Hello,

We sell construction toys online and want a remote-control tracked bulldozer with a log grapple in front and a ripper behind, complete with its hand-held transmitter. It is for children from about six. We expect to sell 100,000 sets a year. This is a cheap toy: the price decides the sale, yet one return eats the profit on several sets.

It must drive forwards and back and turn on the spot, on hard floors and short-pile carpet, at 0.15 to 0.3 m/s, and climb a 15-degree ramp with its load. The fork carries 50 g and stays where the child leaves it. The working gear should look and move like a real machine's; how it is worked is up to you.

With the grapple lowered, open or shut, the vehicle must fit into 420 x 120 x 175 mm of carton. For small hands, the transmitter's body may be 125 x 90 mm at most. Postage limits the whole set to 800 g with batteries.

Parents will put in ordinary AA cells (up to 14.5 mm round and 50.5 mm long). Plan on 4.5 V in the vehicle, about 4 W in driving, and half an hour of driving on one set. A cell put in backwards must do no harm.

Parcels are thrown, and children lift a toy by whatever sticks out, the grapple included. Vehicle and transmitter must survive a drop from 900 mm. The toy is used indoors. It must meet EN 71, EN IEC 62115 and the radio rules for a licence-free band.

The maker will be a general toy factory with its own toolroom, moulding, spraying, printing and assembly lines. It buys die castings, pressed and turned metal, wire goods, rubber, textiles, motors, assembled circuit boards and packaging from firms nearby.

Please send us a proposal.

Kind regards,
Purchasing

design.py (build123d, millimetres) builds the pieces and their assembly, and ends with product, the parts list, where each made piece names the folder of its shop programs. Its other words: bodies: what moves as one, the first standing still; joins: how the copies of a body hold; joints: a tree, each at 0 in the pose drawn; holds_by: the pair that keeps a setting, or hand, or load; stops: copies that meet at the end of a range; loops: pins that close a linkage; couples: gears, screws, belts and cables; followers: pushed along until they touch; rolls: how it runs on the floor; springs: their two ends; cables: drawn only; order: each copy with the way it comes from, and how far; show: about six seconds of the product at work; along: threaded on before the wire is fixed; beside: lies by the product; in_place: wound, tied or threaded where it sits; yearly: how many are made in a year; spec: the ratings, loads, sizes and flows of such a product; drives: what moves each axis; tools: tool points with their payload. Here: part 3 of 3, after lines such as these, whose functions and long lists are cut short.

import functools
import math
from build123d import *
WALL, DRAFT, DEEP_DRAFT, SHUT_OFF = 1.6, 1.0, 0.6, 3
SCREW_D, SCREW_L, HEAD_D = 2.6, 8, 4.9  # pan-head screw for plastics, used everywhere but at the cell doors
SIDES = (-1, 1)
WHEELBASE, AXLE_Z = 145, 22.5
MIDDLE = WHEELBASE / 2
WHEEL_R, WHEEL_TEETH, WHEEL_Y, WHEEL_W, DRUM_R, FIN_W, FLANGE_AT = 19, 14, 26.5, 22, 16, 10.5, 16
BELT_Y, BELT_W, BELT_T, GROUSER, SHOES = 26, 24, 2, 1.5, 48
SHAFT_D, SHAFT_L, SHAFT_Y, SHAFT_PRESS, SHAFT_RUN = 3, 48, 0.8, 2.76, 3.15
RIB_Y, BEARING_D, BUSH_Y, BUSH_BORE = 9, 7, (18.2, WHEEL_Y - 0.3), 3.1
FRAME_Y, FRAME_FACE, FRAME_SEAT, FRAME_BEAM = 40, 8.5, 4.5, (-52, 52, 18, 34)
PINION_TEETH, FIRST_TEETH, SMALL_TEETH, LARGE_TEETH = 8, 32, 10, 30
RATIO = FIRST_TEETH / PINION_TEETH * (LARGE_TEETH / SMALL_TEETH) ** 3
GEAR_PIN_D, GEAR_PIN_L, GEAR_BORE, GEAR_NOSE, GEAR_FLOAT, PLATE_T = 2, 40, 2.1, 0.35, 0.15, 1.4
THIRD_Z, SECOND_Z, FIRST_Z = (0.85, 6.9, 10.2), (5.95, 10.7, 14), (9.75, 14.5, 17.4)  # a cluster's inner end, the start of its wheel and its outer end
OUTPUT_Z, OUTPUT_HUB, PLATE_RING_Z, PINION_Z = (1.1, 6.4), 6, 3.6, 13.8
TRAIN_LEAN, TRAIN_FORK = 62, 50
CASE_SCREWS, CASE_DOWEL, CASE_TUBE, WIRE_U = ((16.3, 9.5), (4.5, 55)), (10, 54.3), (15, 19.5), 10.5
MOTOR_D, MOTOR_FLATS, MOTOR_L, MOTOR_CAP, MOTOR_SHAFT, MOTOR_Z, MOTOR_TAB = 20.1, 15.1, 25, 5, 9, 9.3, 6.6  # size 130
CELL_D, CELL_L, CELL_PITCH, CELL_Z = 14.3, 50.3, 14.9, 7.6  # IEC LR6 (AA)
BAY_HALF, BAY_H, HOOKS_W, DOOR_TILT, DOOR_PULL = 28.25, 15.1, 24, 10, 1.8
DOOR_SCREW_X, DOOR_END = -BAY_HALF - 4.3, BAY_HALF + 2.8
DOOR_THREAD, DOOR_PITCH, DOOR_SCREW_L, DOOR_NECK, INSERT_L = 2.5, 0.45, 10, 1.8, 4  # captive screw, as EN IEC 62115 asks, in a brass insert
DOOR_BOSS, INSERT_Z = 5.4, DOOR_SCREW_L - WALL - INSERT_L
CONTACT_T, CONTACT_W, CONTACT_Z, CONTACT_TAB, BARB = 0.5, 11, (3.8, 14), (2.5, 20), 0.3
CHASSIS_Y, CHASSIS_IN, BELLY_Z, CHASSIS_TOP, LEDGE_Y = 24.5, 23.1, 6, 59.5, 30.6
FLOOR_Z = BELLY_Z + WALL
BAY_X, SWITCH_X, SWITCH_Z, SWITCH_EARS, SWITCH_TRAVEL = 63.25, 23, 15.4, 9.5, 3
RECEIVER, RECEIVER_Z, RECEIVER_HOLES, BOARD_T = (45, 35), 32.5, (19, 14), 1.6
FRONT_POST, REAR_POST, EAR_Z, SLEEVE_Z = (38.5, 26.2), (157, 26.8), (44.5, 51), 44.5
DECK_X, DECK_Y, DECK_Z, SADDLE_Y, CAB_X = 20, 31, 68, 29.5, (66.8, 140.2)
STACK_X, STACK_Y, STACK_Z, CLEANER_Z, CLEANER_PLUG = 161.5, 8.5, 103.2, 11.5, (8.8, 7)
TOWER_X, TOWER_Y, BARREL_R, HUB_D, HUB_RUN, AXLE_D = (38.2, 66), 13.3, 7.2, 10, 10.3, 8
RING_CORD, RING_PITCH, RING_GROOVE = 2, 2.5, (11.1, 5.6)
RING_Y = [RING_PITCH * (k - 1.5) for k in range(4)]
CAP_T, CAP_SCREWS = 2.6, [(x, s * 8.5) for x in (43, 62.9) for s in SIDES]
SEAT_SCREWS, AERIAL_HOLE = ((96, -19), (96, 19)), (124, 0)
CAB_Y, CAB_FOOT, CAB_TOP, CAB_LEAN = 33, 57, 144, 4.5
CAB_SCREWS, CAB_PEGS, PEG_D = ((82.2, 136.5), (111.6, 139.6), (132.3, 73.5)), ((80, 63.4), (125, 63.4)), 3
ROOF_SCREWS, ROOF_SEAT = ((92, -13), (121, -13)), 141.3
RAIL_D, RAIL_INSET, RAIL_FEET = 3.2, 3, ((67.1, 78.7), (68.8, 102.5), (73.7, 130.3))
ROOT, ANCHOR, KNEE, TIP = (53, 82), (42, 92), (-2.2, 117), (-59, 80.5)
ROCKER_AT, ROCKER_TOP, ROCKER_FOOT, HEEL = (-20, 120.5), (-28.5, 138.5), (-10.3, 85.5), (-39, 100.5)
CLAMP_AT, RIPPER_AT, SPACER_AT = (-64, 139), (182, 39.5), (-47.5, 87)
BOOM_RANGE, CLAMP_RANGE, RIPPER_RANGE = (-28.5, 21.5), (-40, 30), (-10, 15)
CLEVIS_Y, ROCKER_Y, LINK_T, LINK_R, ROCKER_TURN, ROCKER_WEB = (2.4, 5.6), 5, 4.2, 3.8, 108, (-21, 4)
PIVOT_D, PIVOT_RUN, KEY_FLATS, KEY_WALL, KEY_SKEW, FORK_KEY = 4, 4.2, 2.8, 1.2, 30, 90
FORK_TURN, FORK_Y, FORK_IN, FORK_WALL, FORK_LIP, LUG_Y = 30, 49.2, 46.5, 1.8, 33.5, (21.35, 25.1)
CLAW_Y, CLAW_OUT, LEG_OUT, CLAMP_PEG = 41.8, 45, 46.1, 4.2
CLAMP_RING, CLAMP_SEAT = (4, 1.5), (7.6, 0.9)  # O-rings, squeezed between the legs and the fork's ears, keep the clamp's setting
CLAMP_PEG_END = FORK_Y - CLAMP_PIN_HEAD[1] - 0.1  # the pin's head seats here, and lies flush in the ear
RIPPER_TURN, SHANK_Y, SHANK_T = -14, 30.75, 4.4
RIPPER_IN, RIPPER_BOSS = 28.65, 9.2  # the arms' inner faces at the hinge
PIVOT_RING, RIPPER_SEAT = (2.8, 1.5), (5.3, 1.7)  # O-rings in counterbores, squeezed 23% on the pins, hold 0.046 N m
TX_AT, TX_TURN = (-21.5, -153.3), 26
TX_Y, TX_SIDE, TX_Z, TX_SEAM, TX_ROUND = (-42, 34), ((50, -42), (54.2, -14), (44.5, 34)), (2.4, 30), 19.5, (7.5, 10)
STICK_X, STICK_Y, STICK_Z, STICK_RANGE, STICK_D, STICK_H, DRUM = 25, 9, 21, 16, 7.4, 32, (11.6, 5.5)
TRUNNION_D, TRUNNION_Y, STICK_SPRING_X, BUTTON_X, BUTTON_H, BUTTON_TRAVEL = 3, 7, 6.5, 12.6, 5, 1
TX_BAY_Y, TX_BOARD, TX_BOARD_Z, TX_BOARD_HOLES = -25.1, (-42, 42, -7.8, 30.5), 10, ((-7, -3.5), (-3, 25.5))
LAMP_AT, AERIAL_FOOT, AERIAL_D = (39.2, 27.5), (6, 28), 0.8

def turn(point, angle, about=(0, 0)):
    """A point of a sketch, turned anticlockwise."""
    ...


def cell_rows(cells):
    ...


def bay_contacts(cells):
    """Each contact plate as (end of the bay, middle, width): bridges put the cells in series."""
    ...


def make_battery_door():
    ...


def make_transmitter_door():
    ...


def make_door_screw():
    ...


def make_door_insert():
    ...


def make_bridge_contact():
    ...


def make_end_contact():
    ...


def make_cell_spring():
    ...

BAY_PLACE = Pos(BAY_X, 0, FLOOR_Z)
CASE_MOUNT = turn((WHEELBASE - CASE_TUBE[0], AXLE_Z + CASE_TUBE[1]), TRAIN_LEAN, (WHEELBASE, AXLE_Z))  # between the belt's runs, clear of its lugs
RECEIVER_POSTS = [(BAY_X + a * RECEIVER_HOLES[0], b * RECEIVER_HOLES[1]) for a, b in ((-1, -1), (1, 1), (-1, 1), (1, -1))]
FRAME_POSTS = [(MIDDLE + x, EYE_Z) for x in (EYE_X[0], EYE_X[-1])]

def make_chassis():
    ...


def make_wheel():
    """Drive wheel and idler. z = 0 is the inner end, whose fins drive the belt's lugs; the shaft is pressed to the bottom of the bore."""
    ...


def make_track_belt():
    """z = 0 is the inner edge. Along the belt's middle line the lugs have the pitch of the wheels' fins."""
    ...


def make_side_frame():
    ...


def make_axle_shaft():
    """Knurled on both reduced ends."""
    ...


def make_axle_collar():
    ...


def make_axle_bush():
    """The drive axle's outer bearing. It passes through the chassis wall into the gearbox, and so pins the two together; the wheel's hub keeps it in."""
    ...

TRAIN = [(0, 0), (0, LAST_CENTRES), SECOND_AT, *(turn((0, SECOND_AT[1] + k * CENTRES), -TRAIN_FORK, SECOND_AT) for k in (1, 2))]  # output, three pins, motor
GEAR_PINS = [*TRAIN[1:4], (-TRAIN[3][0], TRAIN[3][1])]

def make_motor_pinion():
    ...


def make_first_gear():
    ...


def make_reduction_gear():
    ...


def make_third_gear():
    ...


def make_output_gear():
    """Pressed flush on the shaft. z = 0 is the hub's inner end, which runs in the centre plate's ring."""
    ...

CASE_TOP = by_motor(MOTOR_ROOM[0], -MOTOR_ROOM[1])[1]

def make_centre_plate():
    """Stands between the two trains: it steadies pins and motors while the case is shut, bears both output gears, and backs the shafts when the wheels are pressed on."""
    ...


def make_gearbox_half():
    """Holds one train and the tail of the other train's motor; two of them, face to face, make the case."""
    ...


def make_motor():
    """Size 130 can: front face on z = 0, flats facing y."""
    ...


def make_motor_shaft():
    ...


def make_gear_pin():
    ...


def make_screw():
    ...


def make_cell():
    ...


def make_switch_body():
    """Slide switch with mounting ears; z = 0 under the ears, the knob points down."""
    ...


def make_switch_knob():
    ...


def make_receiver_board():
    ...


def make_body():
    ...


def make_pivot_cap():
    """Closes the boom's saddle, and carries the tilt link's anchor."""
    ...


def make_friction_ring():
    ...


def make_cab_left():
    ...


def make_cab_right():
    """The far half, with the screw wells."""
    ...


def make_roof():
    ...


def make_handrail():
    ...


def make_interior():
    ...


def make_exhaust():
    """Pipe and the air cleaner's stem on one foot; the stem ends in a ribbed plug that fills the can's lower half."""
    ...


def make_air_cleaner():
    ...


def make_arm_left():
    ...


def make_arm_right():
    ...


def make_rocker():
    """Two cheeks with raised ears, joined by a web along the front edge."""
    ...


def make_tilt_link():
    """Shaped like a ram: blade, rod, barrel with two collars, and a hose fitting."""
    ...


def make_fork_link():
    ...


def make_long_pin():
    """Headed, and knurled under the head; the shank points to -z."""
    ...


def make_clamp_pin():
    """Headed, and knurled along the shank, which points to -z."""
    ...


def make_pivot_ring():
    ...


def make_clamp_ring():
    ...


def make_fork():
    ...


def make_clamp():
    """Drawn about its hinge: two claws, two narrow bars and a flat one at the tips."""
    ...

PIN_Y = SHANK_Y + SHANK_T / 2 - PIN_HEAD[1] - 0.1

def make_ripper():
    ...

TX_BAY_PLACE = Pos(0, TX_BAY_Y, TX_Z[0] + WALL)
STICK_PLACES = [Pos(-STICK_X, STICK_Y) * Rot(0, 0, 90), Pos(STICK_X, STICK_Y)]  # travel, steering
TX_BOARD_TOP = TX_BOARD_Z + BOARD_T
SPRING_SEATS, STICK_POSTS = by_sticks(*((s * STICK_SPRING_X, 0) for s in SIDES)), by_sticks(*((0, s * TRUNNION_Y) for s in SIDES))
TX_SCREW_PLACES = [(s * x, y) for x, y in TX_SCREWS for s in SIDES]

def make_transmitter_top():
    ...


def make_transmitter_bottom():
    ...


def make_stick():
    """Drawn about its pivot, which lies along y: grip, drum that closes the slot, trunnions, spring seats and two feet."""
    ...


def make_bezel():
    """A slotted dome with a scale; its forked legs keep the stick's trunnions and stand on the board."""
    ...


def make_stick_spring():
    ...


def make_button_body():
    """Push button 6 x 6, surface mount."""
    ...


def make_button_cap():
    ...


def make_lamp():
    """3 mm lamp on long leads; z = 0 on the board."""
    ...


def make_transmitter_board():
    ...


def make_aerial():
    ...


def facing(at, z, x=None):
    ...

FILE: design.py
def on_side(at, y=0, angle=0):
    """The frame of a piece that is drawn about the pivot at, turned by angle in the side view."""
    return Pos(at[0], y, at[1]) * Rot(0, -angle, 0)


def link_place(a, b):
    return facing((a[0], 0, a[1]), (0, -1, 0), (b[0] - a[0], 0, b[1] - a[1]))


def gear_phases():
    """How far output gear, three clusters and pinion are turned, so that each tooth stands in a gap."""
    phases = [0]
    for wheel, pinion, large, small in zip(TRAIN, TRAIN[1:], [LARGE_TEETH] * 3 + [FIRST_TEETH], [SMALL_TEETH] * 3 + [PINION_TEETH]):
        line = math.degrees(math.atan2(wheel[1] - pinion[1], wheel[0] - pinion[0]))
        phases.append((line - (phases[-1] - line - 180 - 180 / large) * large / small) % (360 / small))
    return phases


def in_bay(cells, bay):
    """Places of cells, springs, bridge contacts and end contacts; neighbouring cells lie opposite ways."""
    ways = [(y, 1 if k % 2 else -1) for k, y in enumerate(cell_rows(cells))]
    wall = BAY_HALF - CONTACT_T
    plates = [(width, bay * facing((end * (BAY_HALF - CONTACT_T * (end > 0)), y, 0), (1, 0, 0), (0, 1, 0))) for end, y, width in bay_contacts(cells)]
    return ([bay * facing((way * (wall - CELL_L), y, CELL_Z), (way, 0, 0)) for y, way in ways], [bay * facing((-way * wall, y, CELL_Z), (way, 0, 0)) for y, way in ways],
            [place for width, place in plates if width > CONTACT_W], [place for width, place in plates if width == CONTACT_W])


def at_side(at, y=0):
    return [at[0], y, at[1]]


def spot(place, *point):
    return [round(v, 3) for v in (place * Pos(*point)).position]


def heading(place, *way):
    return [round(b - a, 4) for a, b in zip(place.position, (place * Pos(*way)).position)]


LEAN = math.radians(TRAIN_LEAN)
CASES = [facing((WHEELBASE, 0, AXLE_Z), (0, s, 0), (-s * math.cos(LEAN), 0, -s * math.sin(LEAN))) for s in SIDES]
MOTORS = [case * Pos(*TRAIN[4], MOTOR_Z) * Rot(0, 0, -TRAIN_FORK) for case in CASES]
PHASES = gear_phases()
AXLES = [(x, s) for x in (WHEELBASE, 0) for s in SIDES]
TX = Pos(*TX_AT) * Rot(0, 0, TX_TURN)
BAYS = in_bay(3, BAY_PLACE), in_bay(2, TX * TX_BAY_PLACE)
BUTTONS = [TX * place * Pos(s * BUTTON_X, 0, TX_BOARD_TOP) for place in STICK_PLACES for s in SIDES]
UP, DOWN, LEFT, RIGHT = (0, 0, 1), (0, 0, -1), (0, -1, 0), (0, 1, 0)
SCREWS = {  # where each head bears, and the way it looks
    "Gearbox screw": [case * Pos(*at, WALL) for case in CASES for at in CASE_SCREWS],
    "Gearbox mounting screw": [facing(at_side(CASE_MOUNT, s * CHASSIS_Y), (0, s, 0)) for s in SIDES],
    "Switch screw": [Pos(SWITCH_X, s * SWITCH_EARS, SWITCH_Z + 0.5) for s in SIDES],
    "Board screw": [Pos(*at, RECEIVER_Z + BOARD_T) for at in RECEIVER_POSTS[:2]] + [TX * Pos(*at, TX_BOARD_TOP) for at in TX_BOARD_HOLES],
    "Frame screw": [facing(at_side(at, s * (FRAME_Y + FRAME_SEAT + WALL)), (0, s, 0)) for s in SIDES for at in FRAME_POSTS],
    "Body screw": [Pos(x, s * y, z) for (x, y), z in ((FRONT_POST, DECK_Z), (REAR_POST, EAR_Z[1] + WALL)) for s in SIDES],
    "Fitting screw": [facing((*at, DECK_Z - WALL), DOWN) for at in SEAT_SCREWS] + [facing((STACK_X, s * STACK_Y, STACK_Z - WALL), DOWN) for s in SIDES],
    "Cap screw": [Pos(*at, ROOT[1] + CAP_T) for at in CAP_SCREWS],
    "Cab screw": [facing(at_side(at, 1.4 + WALL), RIGHT) for at in CAB_SCREWS],
    "Roof screw": [facing((*at, ROOF_SEAT), DOWN) for at in ROOF_SCREWS],
    "Arm screw": [facing(at_side(at, -3), LEFT) for at in (ROOT, ROCKER_AT)],
    "Shell screw": [TX * facing((*at, TX_SEAM - WALL - 0.9), DOWN) for at in TX_SCREW_PLACES]}
DOOR_PLACES = BAY_PLACE, TX * TX_BAY_PLACE
CLAMP_RING_Y, PIVOT_RING_Y = LEG_OUT - 0.3, RIPPER_IN - 0.3 - RIPPER_SEAT[1] / 2

if __name__ == "__main__":
    screw, wheel, shaft, bridge, end_contact = make_screw(), make_wheel(), make_axle_shaft(), make_bridge_contact(), make_end_contact()
    copies = lambda piece, places: [place * piece for place in places]
    geared = lambda stage, z: [case * Pos(*TRAIN[stage], z) * Rot(0, 0, PHASES[stage]) for case in CASES]
    tracks = lambda y: [facing((MIDDLE, s * y, 0), (0, s, 0), (-s, 0, 0)) for s in SIDES]
    assembly = Compound(children=[
        make_chassis(),  # Chassis-1
        make_body(),  # Body-1
        make_cab_left(),  # Cab left-1
        make_cab_right(),  # Cab right-1
        make_roof(),  # Roof-1
        make_interior(),  # Interior-1

        *copies(make_handrail(), [Pos(0, s * (CAB_Y - RAIL_INSET), CAB_FOOT) * Rot(90 + s * CAB_LEAN, 0, 0) for s in SIDES]),  # Handrail
        Pos(STACK_X, 0, STACK_Z) * make_exhaust(),  # Exhaust-1
        Pos(STACK_X, STACK_Y, STACK_Z + CLEANER_Z) * make_air_cleaner(),  # Air cleaner-1
        *copies(make_track_belt(), tracks(BELT_Y)),  # Track belt
        *copies(make_side_frame(), tracks(FRAME_Y)),  # Side frame
        *copies(wheel, [facing((x, s * WHEEL_Y, AXLE_Z), (0, s, 0), UP) for x, s in AXLES]),  # Wheel
        *copies(shaft, [facing((x, s * SHAFT_Y, AXLE_Z), (0, s, 0)) for x, s in AXLES]),  # Axle shaft
        *copies(make_axle_collar(), [facing((0, s * SHAFT_Y, AXLE_Z), (0, s, 0)) for s in SIDES]),  # Axle collar
        *copies(make_axle_bush(), [case * Pos(0, 0, BUSH_Y[0]) for case in CASES]),  # Axle bush
        *copies(make_gearbox_half(), CASES),  # Gearbox half
        *copies(make_gear_pin(), [CASES[0] * Pos(*at, -GEAR_PIN_L / 2) for at in GEAR_PINS]),  # Gear pin
        CASES[0] * make_centre_plate(),  # Centre plate-1
        *copies(make_output_gear(), geared(0, SHAFT_Y)),  # Output gear
        *copies(make_third_gear(), geared(1, THIRD_Z[0])),  # Third gear
        *copies(make_reduction_gear(), geared(2, SECOND_Z[0])),  # Reduction gear
        *copies(make_first_gear(), geared(3, FIRST_Z[0])),  # First gear
        *copies(make_motor_pinion(), geared(4, PINION_Z)),  # Motor pinion
        *copies(make_motor(), MOTORS),  # Motor
        *copies(make_motor_shaft(), MOTORS),  # Motor shaft
        Pos(BAY_X, 0, RECEIVER_Z) * make_receiver_board(),  # Receiver board-1
        Pos(SWITCH_X, 0, SWITCH_Z) * make_switch_body(),  # Power switch-1
        Pos(SWITCH_X, SWITCH_TRAVEL / 2, SWITCH_Z) * make_switch_knob(),  # Power switch knob-1
        BAY_PLACE * make_battery_door(),  # Battery door-1
        *copies(make_cell(), BAYS[0][0] + BAYS[1][0]),  # Cell
        *copies(make_cell_spring(), BAYS[0][1] + BAYS[1][1]),  # Cell spring
        *copies(bridge, BAYS[0][2] + BAYS[1][2]),  # Bridge contact
        *copies(end_contact, BAYS[0][3] + BAYS[1][3]),  # End contact
        make_pivot_cap(),  # Pivot cap-1
        *copies(make_friction_ring(), [facing(at_side(ROOT, y), RIGHT) for y in RING_Y]),  # Friction ring
        *copies(make_pivot_ring(), [facing(at_side(RIPPER_AT, s * PIVOT_RING_Y), RIGHT) for s in SIDES]),  # Pivot ring
        *copies(make_clamp_ring(), [facing(at_side(CLAMP_AT, s * CLAMP_RING_Y), RIGHT) for s in SIDES]),  # Clamp ring
        on_side(ROOT) * make_arm_left(),  # Boom arm left-1
        on_side(ROOT) * make_arm_right(),  # Boom arm right-1
        on_side(ROCKER_AT, 0, ROCKER_TURN) * make_rocker(),  # Rocker-1
        link_place(ROCKER_TOP, ANCHOR) * make_tilt_link(),  # Tilt link-1
        link_place(ROCKER_FOOT, HEEL) * make_fork_link(),  # Fork link-1
        on_side(TIP, 0, FORK_TURN) * make_fork(),  # Fork-1
        on_side(CLAMP_AT) * make_clamp(),  # Clamp-1
        *copies(make_clamp_pin(), [facing(at_side(CLAMP_AT, s * CLAMP_PEG_END), (0, s, 0)) for s in SIDES]),  # Clamp pin
        on_side(RIPPER_AT, 0, RIPPER_TURN) * make_ripper(),  # Ripper-1
        *copies(make_long_pin(), [facing(at_side(RIPPER_AT, s * PIN_Y), (0, s, 0)) for s in SIDES]),  # Long pin
        TX * make_transmitter_bottom(),  # Transmitter bottom-1
        TX * make_transmitter_top(),  # Transmitter top-1
        TX * TX_BAY_PLACE * make_transmitter_door(),  # Transmitter door-1
        TX * Pos(0, 0, TX_BOARD_Z) * make_transmitter_board(),  # Transmitter board-1
        *copies(make_stick(), [TX * place * Pos(0, 0, STICK_Z) for place in STICK_PLACES]),  # Stick
        *copies(make_bezel(), [TX * place for place in STICK_PLACES]),  # Bezel
        *copies(make_stick_spring(), [TX * Pos(*at, TX_BOARD_TOP) for at in SPRING_SEATS]),  # Stick spring
        *copies(make_button_body(), BUTTONS),  # Stick switch
        *copies(make_button_cap(), BUTTONS),  # Stick switch button
        TX * Pos(*LAMP_AT, TX_BOARD_TOP) * make_lamp(),  # Lamp-1
        TX * make_aerial(),  # Aerial-1
        *copies(screw, SCREWS["Gearbox screw"]),  # Gearbox screw
        *copies(screw, SCREWS["Gearbox mounting screw"]),  # Gearbox mounting screw
        *copies(screw, SCREWS["Switch screw"]),  # Switch screw
        *copies(screw, SCREWS["Board screw"]),  # Board screw
        *copies(screw, SCREWS["Frame screw"]),  # Frame screw
        *copies(screw, SCREWS["Body screw"]),  # Body screw
        *copies(screw, SCREWS["Fitting screw"]),  # Fitting screw
        *copies(screw, SCREWS["Cap screw"]),  # Cap screw
        *copies(screw, SCREWS["Cab screw"]),  # Cab screw
        *copies(screw, SCREWS["Roof screw"]),  # Roof screw
        *copies(screw, SCREWS["Arm screw"]),  # Arm screw
        *copies(make_door_insert(), [bay * facing((DOOR_SCREW_X, 0, INSERT_Z), DOWN) for bay in DOOR_PLACES]),  # Door insert
        *copies(make_door_screw(), [bay * facing((DOOR_SCREW_X, 0, -WALL), DOWN) for bay in DOOR_PLACES]),  # Door screw
        *copies(screw, SCREWS["Shell screw"]),  # Shell screw
    ])


def each(name, *numbers):
    return [f"{name}-{n}" for n in numbers]


def made(material, finish, *names, **more):
    return {name: {"folder": name.lower().replace(" ", "_"), "material": material, "finish": finish, **more} for name in names}


def put(copies, way, travel):
    return {"put": [copies] if isinstance(copies, str) else copies, "from": list(way), "travel": travel}


def hinge(name, on, at, **more):
    return {"name": name, "type": "hinge", "on": on, "moves": name, "at": at, "axis": [0, 1, 0], **more}


def train(side, n):
    """The bodies of one side's drive, from the motor to the idler, with their copies and axes."""
    axis = lambda stage: spot(CASES[n - 1], *TRAIN[stage], 10)
    return [(f"{side} motor", [f"Motor pinion-{n}", f"Motor shaft-{n}"], axis(4)), (f"{side} first gear", [f"First gear-{n}"], axis(3)),
            (f"{side} second gear", [f"Reduction gear-{n}"], axis(2)), (f"{side} third gear", [f"Third gear-{n}"], axis(1)),
            (f"{side} drive", [f"Output gear-{n}", f"Axle shaft-{n}", f"Wheel-{n}"], axis(0)),
            (f"{side} idler", [f"Axle collar-{n}", f"Axle shaft-{n + 2}", f"Wheel-{n + 2}"], [0, SIDES[n - 1] * CHASSIS_Y, AXLE_Z])]


def door_steps(door, n, cells):
    """The door is hooked in at a slant and swung shut."""
    bay, tilt = DOOR_PLACES[n - 1], math.radians(DOOR_TILT)
    swing = {"at": spot(bay, DOOR_END, 0, -WALL), "axis": heading(bay, 0, -1, 0), "angle": DOOR_TILT}
    return [put(cells, DOWN, 25), {"put": [door], "turn": swing, "path": [heading(bay, -DOOR_PULL * math.cos(tilt), 0, -DOOR_PULL * math.sin(tilt)), [0, 0, -15]]}, put(f"Door screw-{n}", DOWN, 15)]


def keyed(copy, at, angle, keyway, travel):
    """A piece that passes its keyway turned clockwise by angle, and is then swung into place; keyway is the way out in the side view."""
    way = turn((1, 0), keyway)
    return {**put(copy, (round(way[0], 4), 0, round(way[1], 4)), travel), "turn": {"at": at_side(at), "axis": [0, 1, 0], "angle": round(angle, 2)}}


def keyed_link(copy, eye, peg, keyway):
    return keyed(copy, peg, math.degrees(math.atan2(eye[1] - peg[1], eye[0] - peg[0])) - keyway + KEY_SKEW, keyway, 30)


def cable(finish, *points):
    return {"d": 1.1, "finish": finish, "through": [["frame", list(at), list(way)] for at, way in points]}


def motor_lead(n, s, finish):
    """From a motor's tag, out through the notch in the case, to its plug on the receiver. The right motor faces the other way, so its pair is crossed."""
    motor, case, y, tail = MOTORS[n - 1], CASES[n - 1], SIDES[n - 1] * -1, -MOTOR_L - 2
    round_seat = [(spot(motor, x, along, tail), heading(motor, -1, rise, 0)) for x, along, rise in ((3.6, 5, 0.7), (-3, 6, 0))] if s > 0 else []
    notch = [(spot(case, WIRE_U + 0.7 * s, CASE_TOP + v, MOTOR_Z + tail), heading(case, 0, 1, 0)) for v in (-1.5, 3)]
    plug = (BAY_X + MOTOR_PLUGS[n - 1][0], MOTOR_PLUGS[n - 1][1] + s * y, PLUG_TOP)
    return cable(finish, (spot(motor, s * (MOTOR_TAB - 0.8), 1.5, tail), heading(motor, -0.3, 1, 0)), *round_seat, *notch,
                 ((plug[0] + 4, plug[1] + 2 * y, PLUG_TOP + 9), (-1, -y, 0)), (plug, DOWN))


YELLOW, BLACK = "#ffc20a plastic", "#1d1f1e plastic"
TRAINS = train("left", 1), train("right", 2)
MOTOR_NAME = "small brushed DC motor 130, 3.7 V, 13000 rpm, with knurled shaft and 100 nF suppressor"
MOTOR_RATED, MOTOR_STALLED, MOTOR_RPM = 0.0007, 0.0031, 11400  # N m, and the speed under the rated load, on the cells' 4 V under load
GAIN = RATIO * 0.9 ** 4  # four stages of 90% each
BUTTON_NAME = "SMD push button 6 x 6, 5 high, rubber dome, 1 mm travel, 1.6 N, 50 mA"
SUPPLY_PLUG, MOTOR_PLUGS, AERIAL_PAD = ((1, -13), (3.5, -13)), ((18, 5.5), (18, -3.5)), (-20.4, 0.9)  # on the receiver
PLUG_TOP, TAB_TOP = RECEIVER_Z + BOARD_T + 6, FLOOR_Z + CONTACT_TAB[1] - 0.5
TX_PADS = ((9, -5), (12.5, -5))  # plus and minus on the transmitter's board
STICK_NAMES = ("travel stick", "steering stick")
BUTTON_NAMES = ("back button", "forward button", "left button", "right button")
SPRING_PLATES = ["End contact-1", "Bridge contact-1", "Bridge contact-2", "End contact-3", "Bridge contact-3"]

product = {
    "name": "Remote-control tracked grapple bulldozer (toy)",
    "yearly": 100000,
    "pieces": {
        **made("ABS", YELLOW, "Body", "Cab left", "Cab right", "Roof", "Side frame", "Wheel", "Boom arm left", "Boom arm right", "Pivot cap"),
        **made("ABS", BLACK, "Chassis", "Interior", "Exhaust", "Air cleaner", "Gearbox half", "Centre plate", "Battery door", "Rocker", "Tilt link", "Fork link", "Fork", "Clamp", "Ripper",
               "Transmitter bottom", "Transmitter top", "Transmitter door", "Stick"),
        **made("ABS", "#d4d6d8 paint", "Bezel"),
        **made("PP", BLACK, "Handrail", set=True),
        **made("TPE", "black rubber", "Track belt"),
        **made("acetal (POM)", "white plastic", "First gear", "Reduction gear", "Third gear", "Output gear", "Axle bush", "Axle collar"),
        **made("PA6", "white plastic", "Motor pinion"),
        **made("cold-heading steel C10C", "zinc steel", "Axle shaft"),
        **made("cold-heading steel C10C", "blackened steel", "Long pin", "Clamp pin"),
        **made("brass C260", "nickel", "Bridge contact", "End contact"),
        **made("spring steel", "nickel", "Cell spring"),
        **made("stainless steel 304", "stainless steel", "Stick spring"),
        **made("stainless steel 304", "nickel", "Aerial", flexible=True),
        **made("FR4", "green", "Receiver board", "Transmitter board"),
        **{name: {"bought": f"TAPPING {SCREW_D}x{SCREW_L}", "finish": "blackened steel"} for name in SCREWS},
        "Gear pin": {"bought": f"ISO2338 {GEAR_PIN_D}x{GEAR_PIN_L}"},
        "Door screw": {"bought": f"captive pan-head screw M{DOOR_THREAD} x {DOOR_SCREW_L} with reduced shank", "material": "steel", "finish": "blackened steel", "grams": 0.55,
                       "threads": [{"male": True, "d": DOOR_THREAD, "pitch": DOOR_PITCH, "from": [0, 0, INSERT_L - DOOR_SCREW_L], "to": [0, 0, -DOOR_SCREW_L]}]},
        "Door insert": {"bought": f"INSERT M{DOOR_THREAD}x{INSERT_L}"},
        **{name: {"bought": f"ORING {bore}x{cord}", "material": "rubber NBR"}
           for name, (bore, cord) in (("Friction ring", (AXLE_D, RING_CORD)), ("Pivot ring", PIVOT_RING), ("Clamp ring", CLAMP_RING))},
        "Cell": {"bought": "CELL AA", "grams": 23},
        "Motor": {"bought": MOTOR_NAME, "material": "steel", "finish": "zinc steel", "grams": 16.6},
        "Motor shaft": {"bought": MOTOR_NAME, "material": "steel", "finish": "steel", "grams": 0.27},
        "Power switch": {"bought": "slide switch SPDT 3 A with mounting ears", "material": "steel", "finish": "zinc steel", "grams": 1.4},
        "Power switch knob": {"bought": "slide switch SPDT 3 A with mounting ears", "material": "pom", "finish": "black plastic", "grams": 0.1},
        "Stick switch": {"bought": BUTTON_NAME, "material": "pa6", "finish": "black plastic", "grams": 0.25},
        "Stick switch button": {"bought": BUTTON_NAME, "material": "pom", "finish": "grey plastic", "grams": 0.03},
        "Lamp": {"bought": "red LED 3 mm, 2 V 10 mA", "material": "epoxy", "finish": "#e0203c plastic", "grams": 0.15},
    },
    "bodies": {
        "frame": ["Chassis-1"],
        **{name: copies for side in TRAINS for name, copies, _ in side},
        "boom": ["Boom arm left-1", "Boom arm right-1", *each("Arm screw", 1, 2)],
        "rocker": ["Rocker-1"], "tilt link": ["Tilt link-1"], "fork link": ["Fork link-1"],
        "fork": ["Fork-1"], "clamp": ["Clamp-1", *each("Clamp ring", 1, 2), *each("Clamp pin", 1, 2)], "ripper": ["Ripper-1", *each("Long pin", 1, 2)],
        "power switch": ["Power switch knob-1"],
        **{name: [f"Stick-{n}"] for n, name in enumerate(STICK_NAMES, 1)},
        **{name: [f"Stick switch button-{n}"] for n, name in enumerate(BUTTON_NAMES, 1)},
    },
    "joins": [
        *([f"Axle shaft-{n}", f"Wheel-{n}", "press"] for n in (1, 2, 3, 4)),
        *(join for n in (1, 2) for join in ([f"Axle shaft-{n}", f"Output gear-{n}", "press"], [f"Axle shaft-{n + 2}", f"Axle collar-{n}", "press"],
                                            [f"Motor shaft-{n}", f"Motor pinion-{n}", "press"], [f"Axle bush-{n}", f"Gearbox half-{n}", "press"], [f"Long pin-{n}", "Ripper-1", "press"])),
        ["Tilt link-1", "Rocker-1", "snap"], ["Fork link-1", "Rocker-1", "snap"], ["Clamp-1", "Fork-1", "snap"],
        *([pin, "Clamp-1", "press"] for pin in each("Clamp pin", 1, 2)),
        ["Door insert-1", "Chassis-1", "press"], ["Door insert-2", "Transmitter bottom-1", "press"],  # heat-set
        ["Handrail-1", "Cab left-1", "stake"], ["Handrail-2", "Cab right-1", "stake"], ["Air cleaner-1", "Exhaust-1", "glue"],  # hot tip; solvent cement
        *([plate, "Chassis-1", "press"] for plate in each("Bridge contact", 1, 2) + each("End contact", 1, 2)),
        *([plate, "Transmitter bottom-1", "press"] for plate in ["Bridge contact-3", *each("End contact", 3, 4)]),
        *([f"Cell spring-{n}", plate, "solder"] for n, plate in enumerate(SPRING_PLATES, 1)),
        *([part, "Transmitter board-1", "solder"] for part in ["Lamp-1", "Aerial-1", *each("Stick switch", 1, 2, 3, 4)]),
    ],
    "joints": [
        *(hinge(name, "frame", at) for side in TRAINS for name, _, at in side),
        hinge("boom", "frame", at_side(ROOT), range=BOOM_RANGE, holds_by=["Friction ring-1", "Boom arm left-1"]),
        # The linkage's hinges have no stops of their own: the two loops lead them through the boom's range.
        hinge("rocker", "boom", at_side(ROCKER_AT)), hinge("tilt link", "rocker", at_side(ROCKER_TOP)), hinge("fork link", "rocker", at_side(ROCKER_FOOT)), hinge("fork", "boom", at_side(TIP)),
        hinge("clamp", "fork", at_side(CLAMP_AT), range=CLAMP_RANGE, holds_by=["Clamp ring-1", "Fork-1"]),
        hinge("ripper", "frame", at_side(RIPPER_AT), range=RIPPER_RANGE, holds_by=["Pivot ring-1", "Long pin-1"]),
        {"name": "power switch", "type": "slide", "on": "frame", "moves": "power switch", "at": [SWITCH_X, SWITCH_TRAVEL / 2, FLOOR_Z], "axis": [0, -1, 0], "range": [0, SWITCH_TRAVEL],
         "holds_by": ["Power switch-1", "Power switch knob-1"]},
        # A stick's travel ends when its button bottoms; the bezel's slot leaves 2 degrees more.
        *(hinge(name, "frame", spot(TX * place, 0, 0, STICK_Z), axis=heading(TX * place, 0, 1, 0), range=[-STICK_RANGE, STICK_RANGE]) for name, place in zip(STICK_NAMES, STICK_PLACES)),
        *({"name": name, "type": "slide", "on": "frame", "moves": name, "at": spot(place, 0, 0, BUTTON_H), "axis": DOWN, "range": [0, BUTTON_TRAVEL]} for name, place in zip(BUTTON_NAMES, BUTTONS)),
    ],
    "stops": [*({"joint": "boom", "at": limit, "between": ["Boom arm left-1", "Body-1"]} for limit in BOOM_RANGE),
              *({"joint": "clamp", "at": limit, "between": ["Clamp-1", "Fork-1"]} for limit in CLAMP_RANGE),
              *({"joint": "ripper", "at": limit, "between": ["Ripper-1", "Chassis-1"]} for limit in RIPPER_RANGE)],
    "loops": [{"between": ["tilt link", "frame"], "at": at_side(ANCHOR), "axis": [0, 1, 0]}, {"between": ["fork link", "fork"], "at": at_side(HEEL), "axis": [0, 1, 0]}],
    "couples": [
        *({"follows": side[k][0], "drive": side[k + 1][0], "ratio": -FIRST_TEETH / PINION_TEETH if k == 0 else -LARGE_TEETH / SMALL_TEETH, "between": [side[k][1][0], side[k + 1][1][0]]}
          for side in TRAINS for k in (3, 2, 1, 0)),
        *({"follows": side[5][0], "drive": side[4][0], "between": [f"Wheel-{n + 2}", f"Wheel-{n}"], "belt": f"Track belt-{n}"} for n, side in enumerate(TRAINS, 1))],
    "followers": [{"joint": name, "between": [f"Stick switch button-{n + 1}", f"Stick-{n // 2 + 1}"], "toward": -1} for n, name in enumerate(BUTTON_NAMES)],
    "springs": [{"copy": f"Stick spring-{n + 1}", "from": ["frame", spot(TX, *at, TX_BOARD_TOP)], "to": [STICK_NAMES[n // 2], spot(TX, *at, STICK_Z)]} for n, at in enumerate(SPRING_SEATS)],
    "drives": [{"joint": side[4][0], "by": [f"Motor-{n}", f"Motor shaft-{n}"], "rated": round(MOTOR_RATED * GAIN, 3), "peak": round(MOTOR_STALLED * GAIN, 3),
                "speed": round(6 * MOTOR_RPM / RATIO)} for n, side in enumerate(TRAINS, 1)],
    "tools": [{"on": "Fork-1", "at": spot(on_side(TIP, 0, FORK_TURN), -15, 0, 16), "payload_kg": 0.05}],
    # The wheels roll on the belts' lower runs, and only the belts touch the floor
    "rolls": {"along": [-1, 0, 0], "wheels": [[side[k][0], side[k][1][2]] for side in TRAINS for k in (4, 5)]},
    "beside": ["Transmitter bottom-1"],  # the transmitter is a unit of its own, though its pieces count to the frame
    # Vehicle: 4.5 V from three AA cells, 3 A at most, through the slide switch (3 A) to plug J1 (3 A), fuse F1 (holds 1.25 A, trips at 2.5) and polarity guard Q2 of the receiver.
    #   Left motor: fuse F2, bridge Q3 to Q6, plug J2, one pair. Right motor: fuse F3, bridge Q7 to Q10, plug J3, one pair.
    #   Each motor takes 0.5 A at its rated load. With 1.95 ohm of its own and 1.2 in cells, springs, fuses and bridge, one stalls at 1.4 A, and both start on 2.4 A together.
    #   F2 and F3 hold 0.5 A and trip at 1 A, so that a jammed track is cut off within seconds; a bridge bears 3 A.
    #   Decoder, mixer and detector: 4.3 V, 5 mA, through diode D1 and R9; C3 holds them up while the motors start. The core of coil L1 is peaked on 27.145 MHz before the body goes on. Aerial: pad J4, one lead into the seat's back.
    # Transmitter: 3 V from two AA cells of its own, 30 mA, one pair to pads J1 (plus) and J2 (minus); stick switches and lamp stand on the board.
    "cables": [
        cable("red plastic", ((BAY_X - BAY_HALF, CELL_PITCH, TAB_TOP), UP), ((29, 8, 31), (-1, -0.6, 0)), ((SWITCH_X, 3.5, SWITCH_Z + 4.5), DOWN)),
        cable("red plastic", ((SWITCH_X, 0, SWITCH_Z + 4.5), UP), ((40, -8, 47), (1, -0.2, 0.2)), ((BAY_X + SUPPLY_PLUG[0][0], SUPPLY_PLUG[0][1], PLUG_TOP + 1), DOWN)),
        cable("black plastic", ((BAY_X + BAY_HALF - 0.8, -CELL_PITCH, TAB_TOP), (-1, 0, 1)), ((87.6, -13, 34), (-0.3, 0, 1)), ((77, -13, 50), (-1, 0, 0)), ((BAY_X + SUPPLY_PLUG[1][0], SUPPLY_PLUG[1][1], PLUG_TOP + 1), DOWN)),
        *(motor_lead(n, s, finish) for n in (1, 2) for s, finish in zip(SIDES, ("blue plastic", "white plastic"))),
        cable("yellow plastic", ((BAY_X + AERIAL_PAD[0], AERIAL_PAD[1], RECEIVER_Z + BOARD_T), UP), ((60, 4, 58), (1, 0, 0)), ((112, 0, 62.5), (1, 0, 0.1)), ((*AERIAL_HOLE, DECK_Z), (0.3, 0, 1)), ((133, 0, 100), UP)),
        *(cable(finish, (spot(TX * TX_BAY_PLACE, BAY_HALF, y, CONTACT_TAB[1] - 0.5), UP), (spot(TX, 18, TX_BAY_Y + y / 2 + 4, 26), heading(TX, -1, 0.8, 0)), (spot(TX, *pad_at, TX_BOARD_TOP), DOWN))
          for finish, y, pad_at in zip(("red plastic", "black plastic"), cell_rows(2)[::-1], TX_PADS)),
    ],
    "order": [
        put("Chassis-1", UP, 10), put("Door insert-1", DOWN, 15),
        *({"group": f"contact {n}", "steps": [put(plate, UP, 5), put(f"Cell spring-{n}", heading(place, 0, 0, 1), 10)]}
          for n, (plate, place) in enumerate(zip(SPRING_PLATES, BAYS[0][1] + BAYS[1][1]), 1)),
        *(put(f"@contact {n}", DOWN, 25) for n in (1, 2, 3)), put("End contact-2", DOWN, 25),
        put(["Power switch-1", "Power switch knob-1"], UP, 60), put(each("Switch screw", 1, 2), UP, 60), put("Receiver board-1", UP, 40), put(each("Board screw", 1, 2), UP, 40),
        *({"group": f"motor {n}", "steps": [put([f"Motor-{n}", f"Motor shaft-{n}"], UP, 5), put(f"Motor pinion-{n}", way, 10)]} for n, way in ((1, LEFT), (2, RIGHT))),
        *({"group": f"output {n}", "steps": [put(f"Axle shaft-{n}", UP, 5), put(f"Output gear-{n}", way, 10)]} for n, way in ((1, RIGHT), (2, LEFT))),
        {"group": "gearbox", "steps": [  # teeth, pins and bores are greased before the case is shut
            put("Gearbox half-1", UP, 5), put(each("Gear pin", 1, 2, 3, 4), RIGHT, 25),
            *(put(part, RIGHT, 60) for part in ("First gear-1", "Reduction gear-1", "Third gear-1", "@output 1", "@motor 1", "@motor 2", "Centre plate-1", "@output 2", "Third gear-2", "Reduction gear-2",
                                                "First gear-2", "Gearbox half-2")),
            put(each("Gearbox screw", 1, 2), LEFT, 30), put(each("Gearbox screw", 3, 4), RIGHT, 30)]},
        put("@gearbox", UP, 60),
        *(step for n, way in ((1, LEFT), (2, RIGHT)) for step in (
            put(f"Axle bush-{n}", way, 35), put(f"Gearbox mounting screw-{n}", way, 15), put(f"Side frame-{n}", way, 15), put(each("Frame screw", 2 * n - 1, 2 * n), way, 15),
            put(f"Axle collar-{n}", DOWN, 30), put(f"Axle shaft-{n + 2}", way, 50), put(each("Wheel", n, n + 2), way, 25),
            {"put": [f"Track belt-{n}"], "in_place": "wound"})),  # the closed belt is stretched over its wheels
        {"group": "body", "steps": [put("Body-1", UP, 5), put(["Interior-1", "Exhaust-1"], UP, 45), put(each("Fitting screw", 1, 2, 3, 4), DOWN, 70), put("Air cleaner-1", UP, 15)]},
        put("@body", UP, 40), put(each("Body screw", 1, 2, 3, 4), UP, 60),
        *({"group": f"arm {side}", "steps": [put(f"Boom arm {side}-1", UP, 5), *(put(ring, way, 10) for ring in each("Friction ring", *rings))]}
          for side, rings, way in (("left", (1, 2), RIGHT), ("right", (4, 3), LEFT))),
        {"group": "clamp", "steps": [put("Clamp-1", UP, 5), put("Clamp ring-1", LEFT, 6), put("Clamp ring-2", RIGHT, 6)]},
        {"group": "grapple", "steps": [put("Fork-1", UP, 5), put("@clamp", heading(on_side(TIP, 0, FORK_TURN), 0, 0, 1), 30),
                                       put("Clamp pin-1", LEFT, 10), put("Clamp pin-2", RIGHT, 10)]},  # an anvil backs each leg while its pin is pressed home
        {"group": "boom", "steps": [put("@arm right", UP, 5), put("Rocker-1", LEFT, 20), put("@arm left", LEFT, 25), put(each("Arm screw", 1, 2), LEFT, 30),
                                    keyed("@grapple", TIP, -FORK_KEY, FORK_TURN + FORK_KEY + 90, 30), keyed_link("Fork link-1", ROCKER_FOOT, HEEL, FORK_TURN - 90)]},
        {"group": "cap", "steps": [put("Pivot cap-1", UP, 5), keyed_link("Tilt link-1", ROCKER_TOP, ANCHOR, 90)]},
        put("@boom", UP, 70), put("@cap", UP, 70), put(each("Cap screw", 1, 2, 3, 4), UP, 70),
        {"group": "cab left", "steps": [put("Cab left-1", UP, 5), put("Handrail-1", (-1, 0, 0), 15), put("Roof-1", UP, 20), put(each("Roof screw", 1, 2), DOWN, 90)]},
        {"group": "cab right", "steps": [put("Cab right-1", UP, 5), put("Handrail-2", (-1, 0, 0), 15)]},
        put("@cab left", LEFT, 65), put("@cab right", RIGHT, 40), put(each("Cab screw", 1, 2, 3), RIGHT, 45),
        put("Pivot ring-1", LEFT, 10), put("Pivot ring-2", RIGHT, 10), put("Ripper-1", (1, 0, 0), 30), put("Long pin-1", LEFT, 14), put("Long pin-2", RIGHT, 14),
        *door_steps("Battery door-1", 1, each("Cell", 1, 2, 3)),
        {"group": "transmitter board", "steps": [put("Transmitter board-1", UP, 5), *(put([f"Stick switch-{n}", f"Stick switch button-{n}"], UP, 10) for n in (1, 2, 3, 4)), put(["Lamp-1", "Aerial-1"], UP, 10)]},
        {"group": "transmitter", "steps": [
            put("Transmitter bottom-1", UP, 5), put("Door insert-2", DOWN, 15), *(put(f"@contact {n}", DOWN, 25) for n in (4, 5)), put("End contact-4", DOWN, 25), put("@transmitter board", UP, 20), put(each("Board screw", 3, 4), UP, 20),
            put(each("Stick spring", 1, 2, 3, 4), UP, 20), put(each("Stick", 1, 2), UP, 15), put(each("Bezel", 1, 2), UP, 45), put("Transmitter top-1", UP, 36), put(each("Shell screw", 1, 2, 3, 4), DOWN, 30),
            *door_steps("Transmitter door-1", 2, each("Cell", 4, 5))]},
        put("@transmitter", LEFT, 50),
    ],
    "show": [
        {"move": {"boom": BOOM_RANGE[0], "clamp": 20, "ripper": RIPPER_RANGE[1]}, "seconds": 1.2},
        {"move": {"roll": 90, "travel stick": STICK_RANGE}, "seconds": 1.2},
        {"move": {"clamp": CLAMP_RANGE[0], "travel stick": 0}, "seconds": 0.8},
        {"move": {"boom": BOOM_RANGE[1], "ripper": RIPPER_RANGE[0]}, "seconds": 1.3},
        {"move": {"roll": 0, "travel stick": -STICK_RANGE}, "seconds": 1.2},
        {"move": {"boom": 0, "clamp": 0, "ripper": 0, "travel stick": 0}, "seconds": 0.9},
    ],
    "spec": {"grams": 630, "volts": 4.5, "watts": 4, "run_hours": 0.5, "use": "toy", "drop_mm": 900},
}
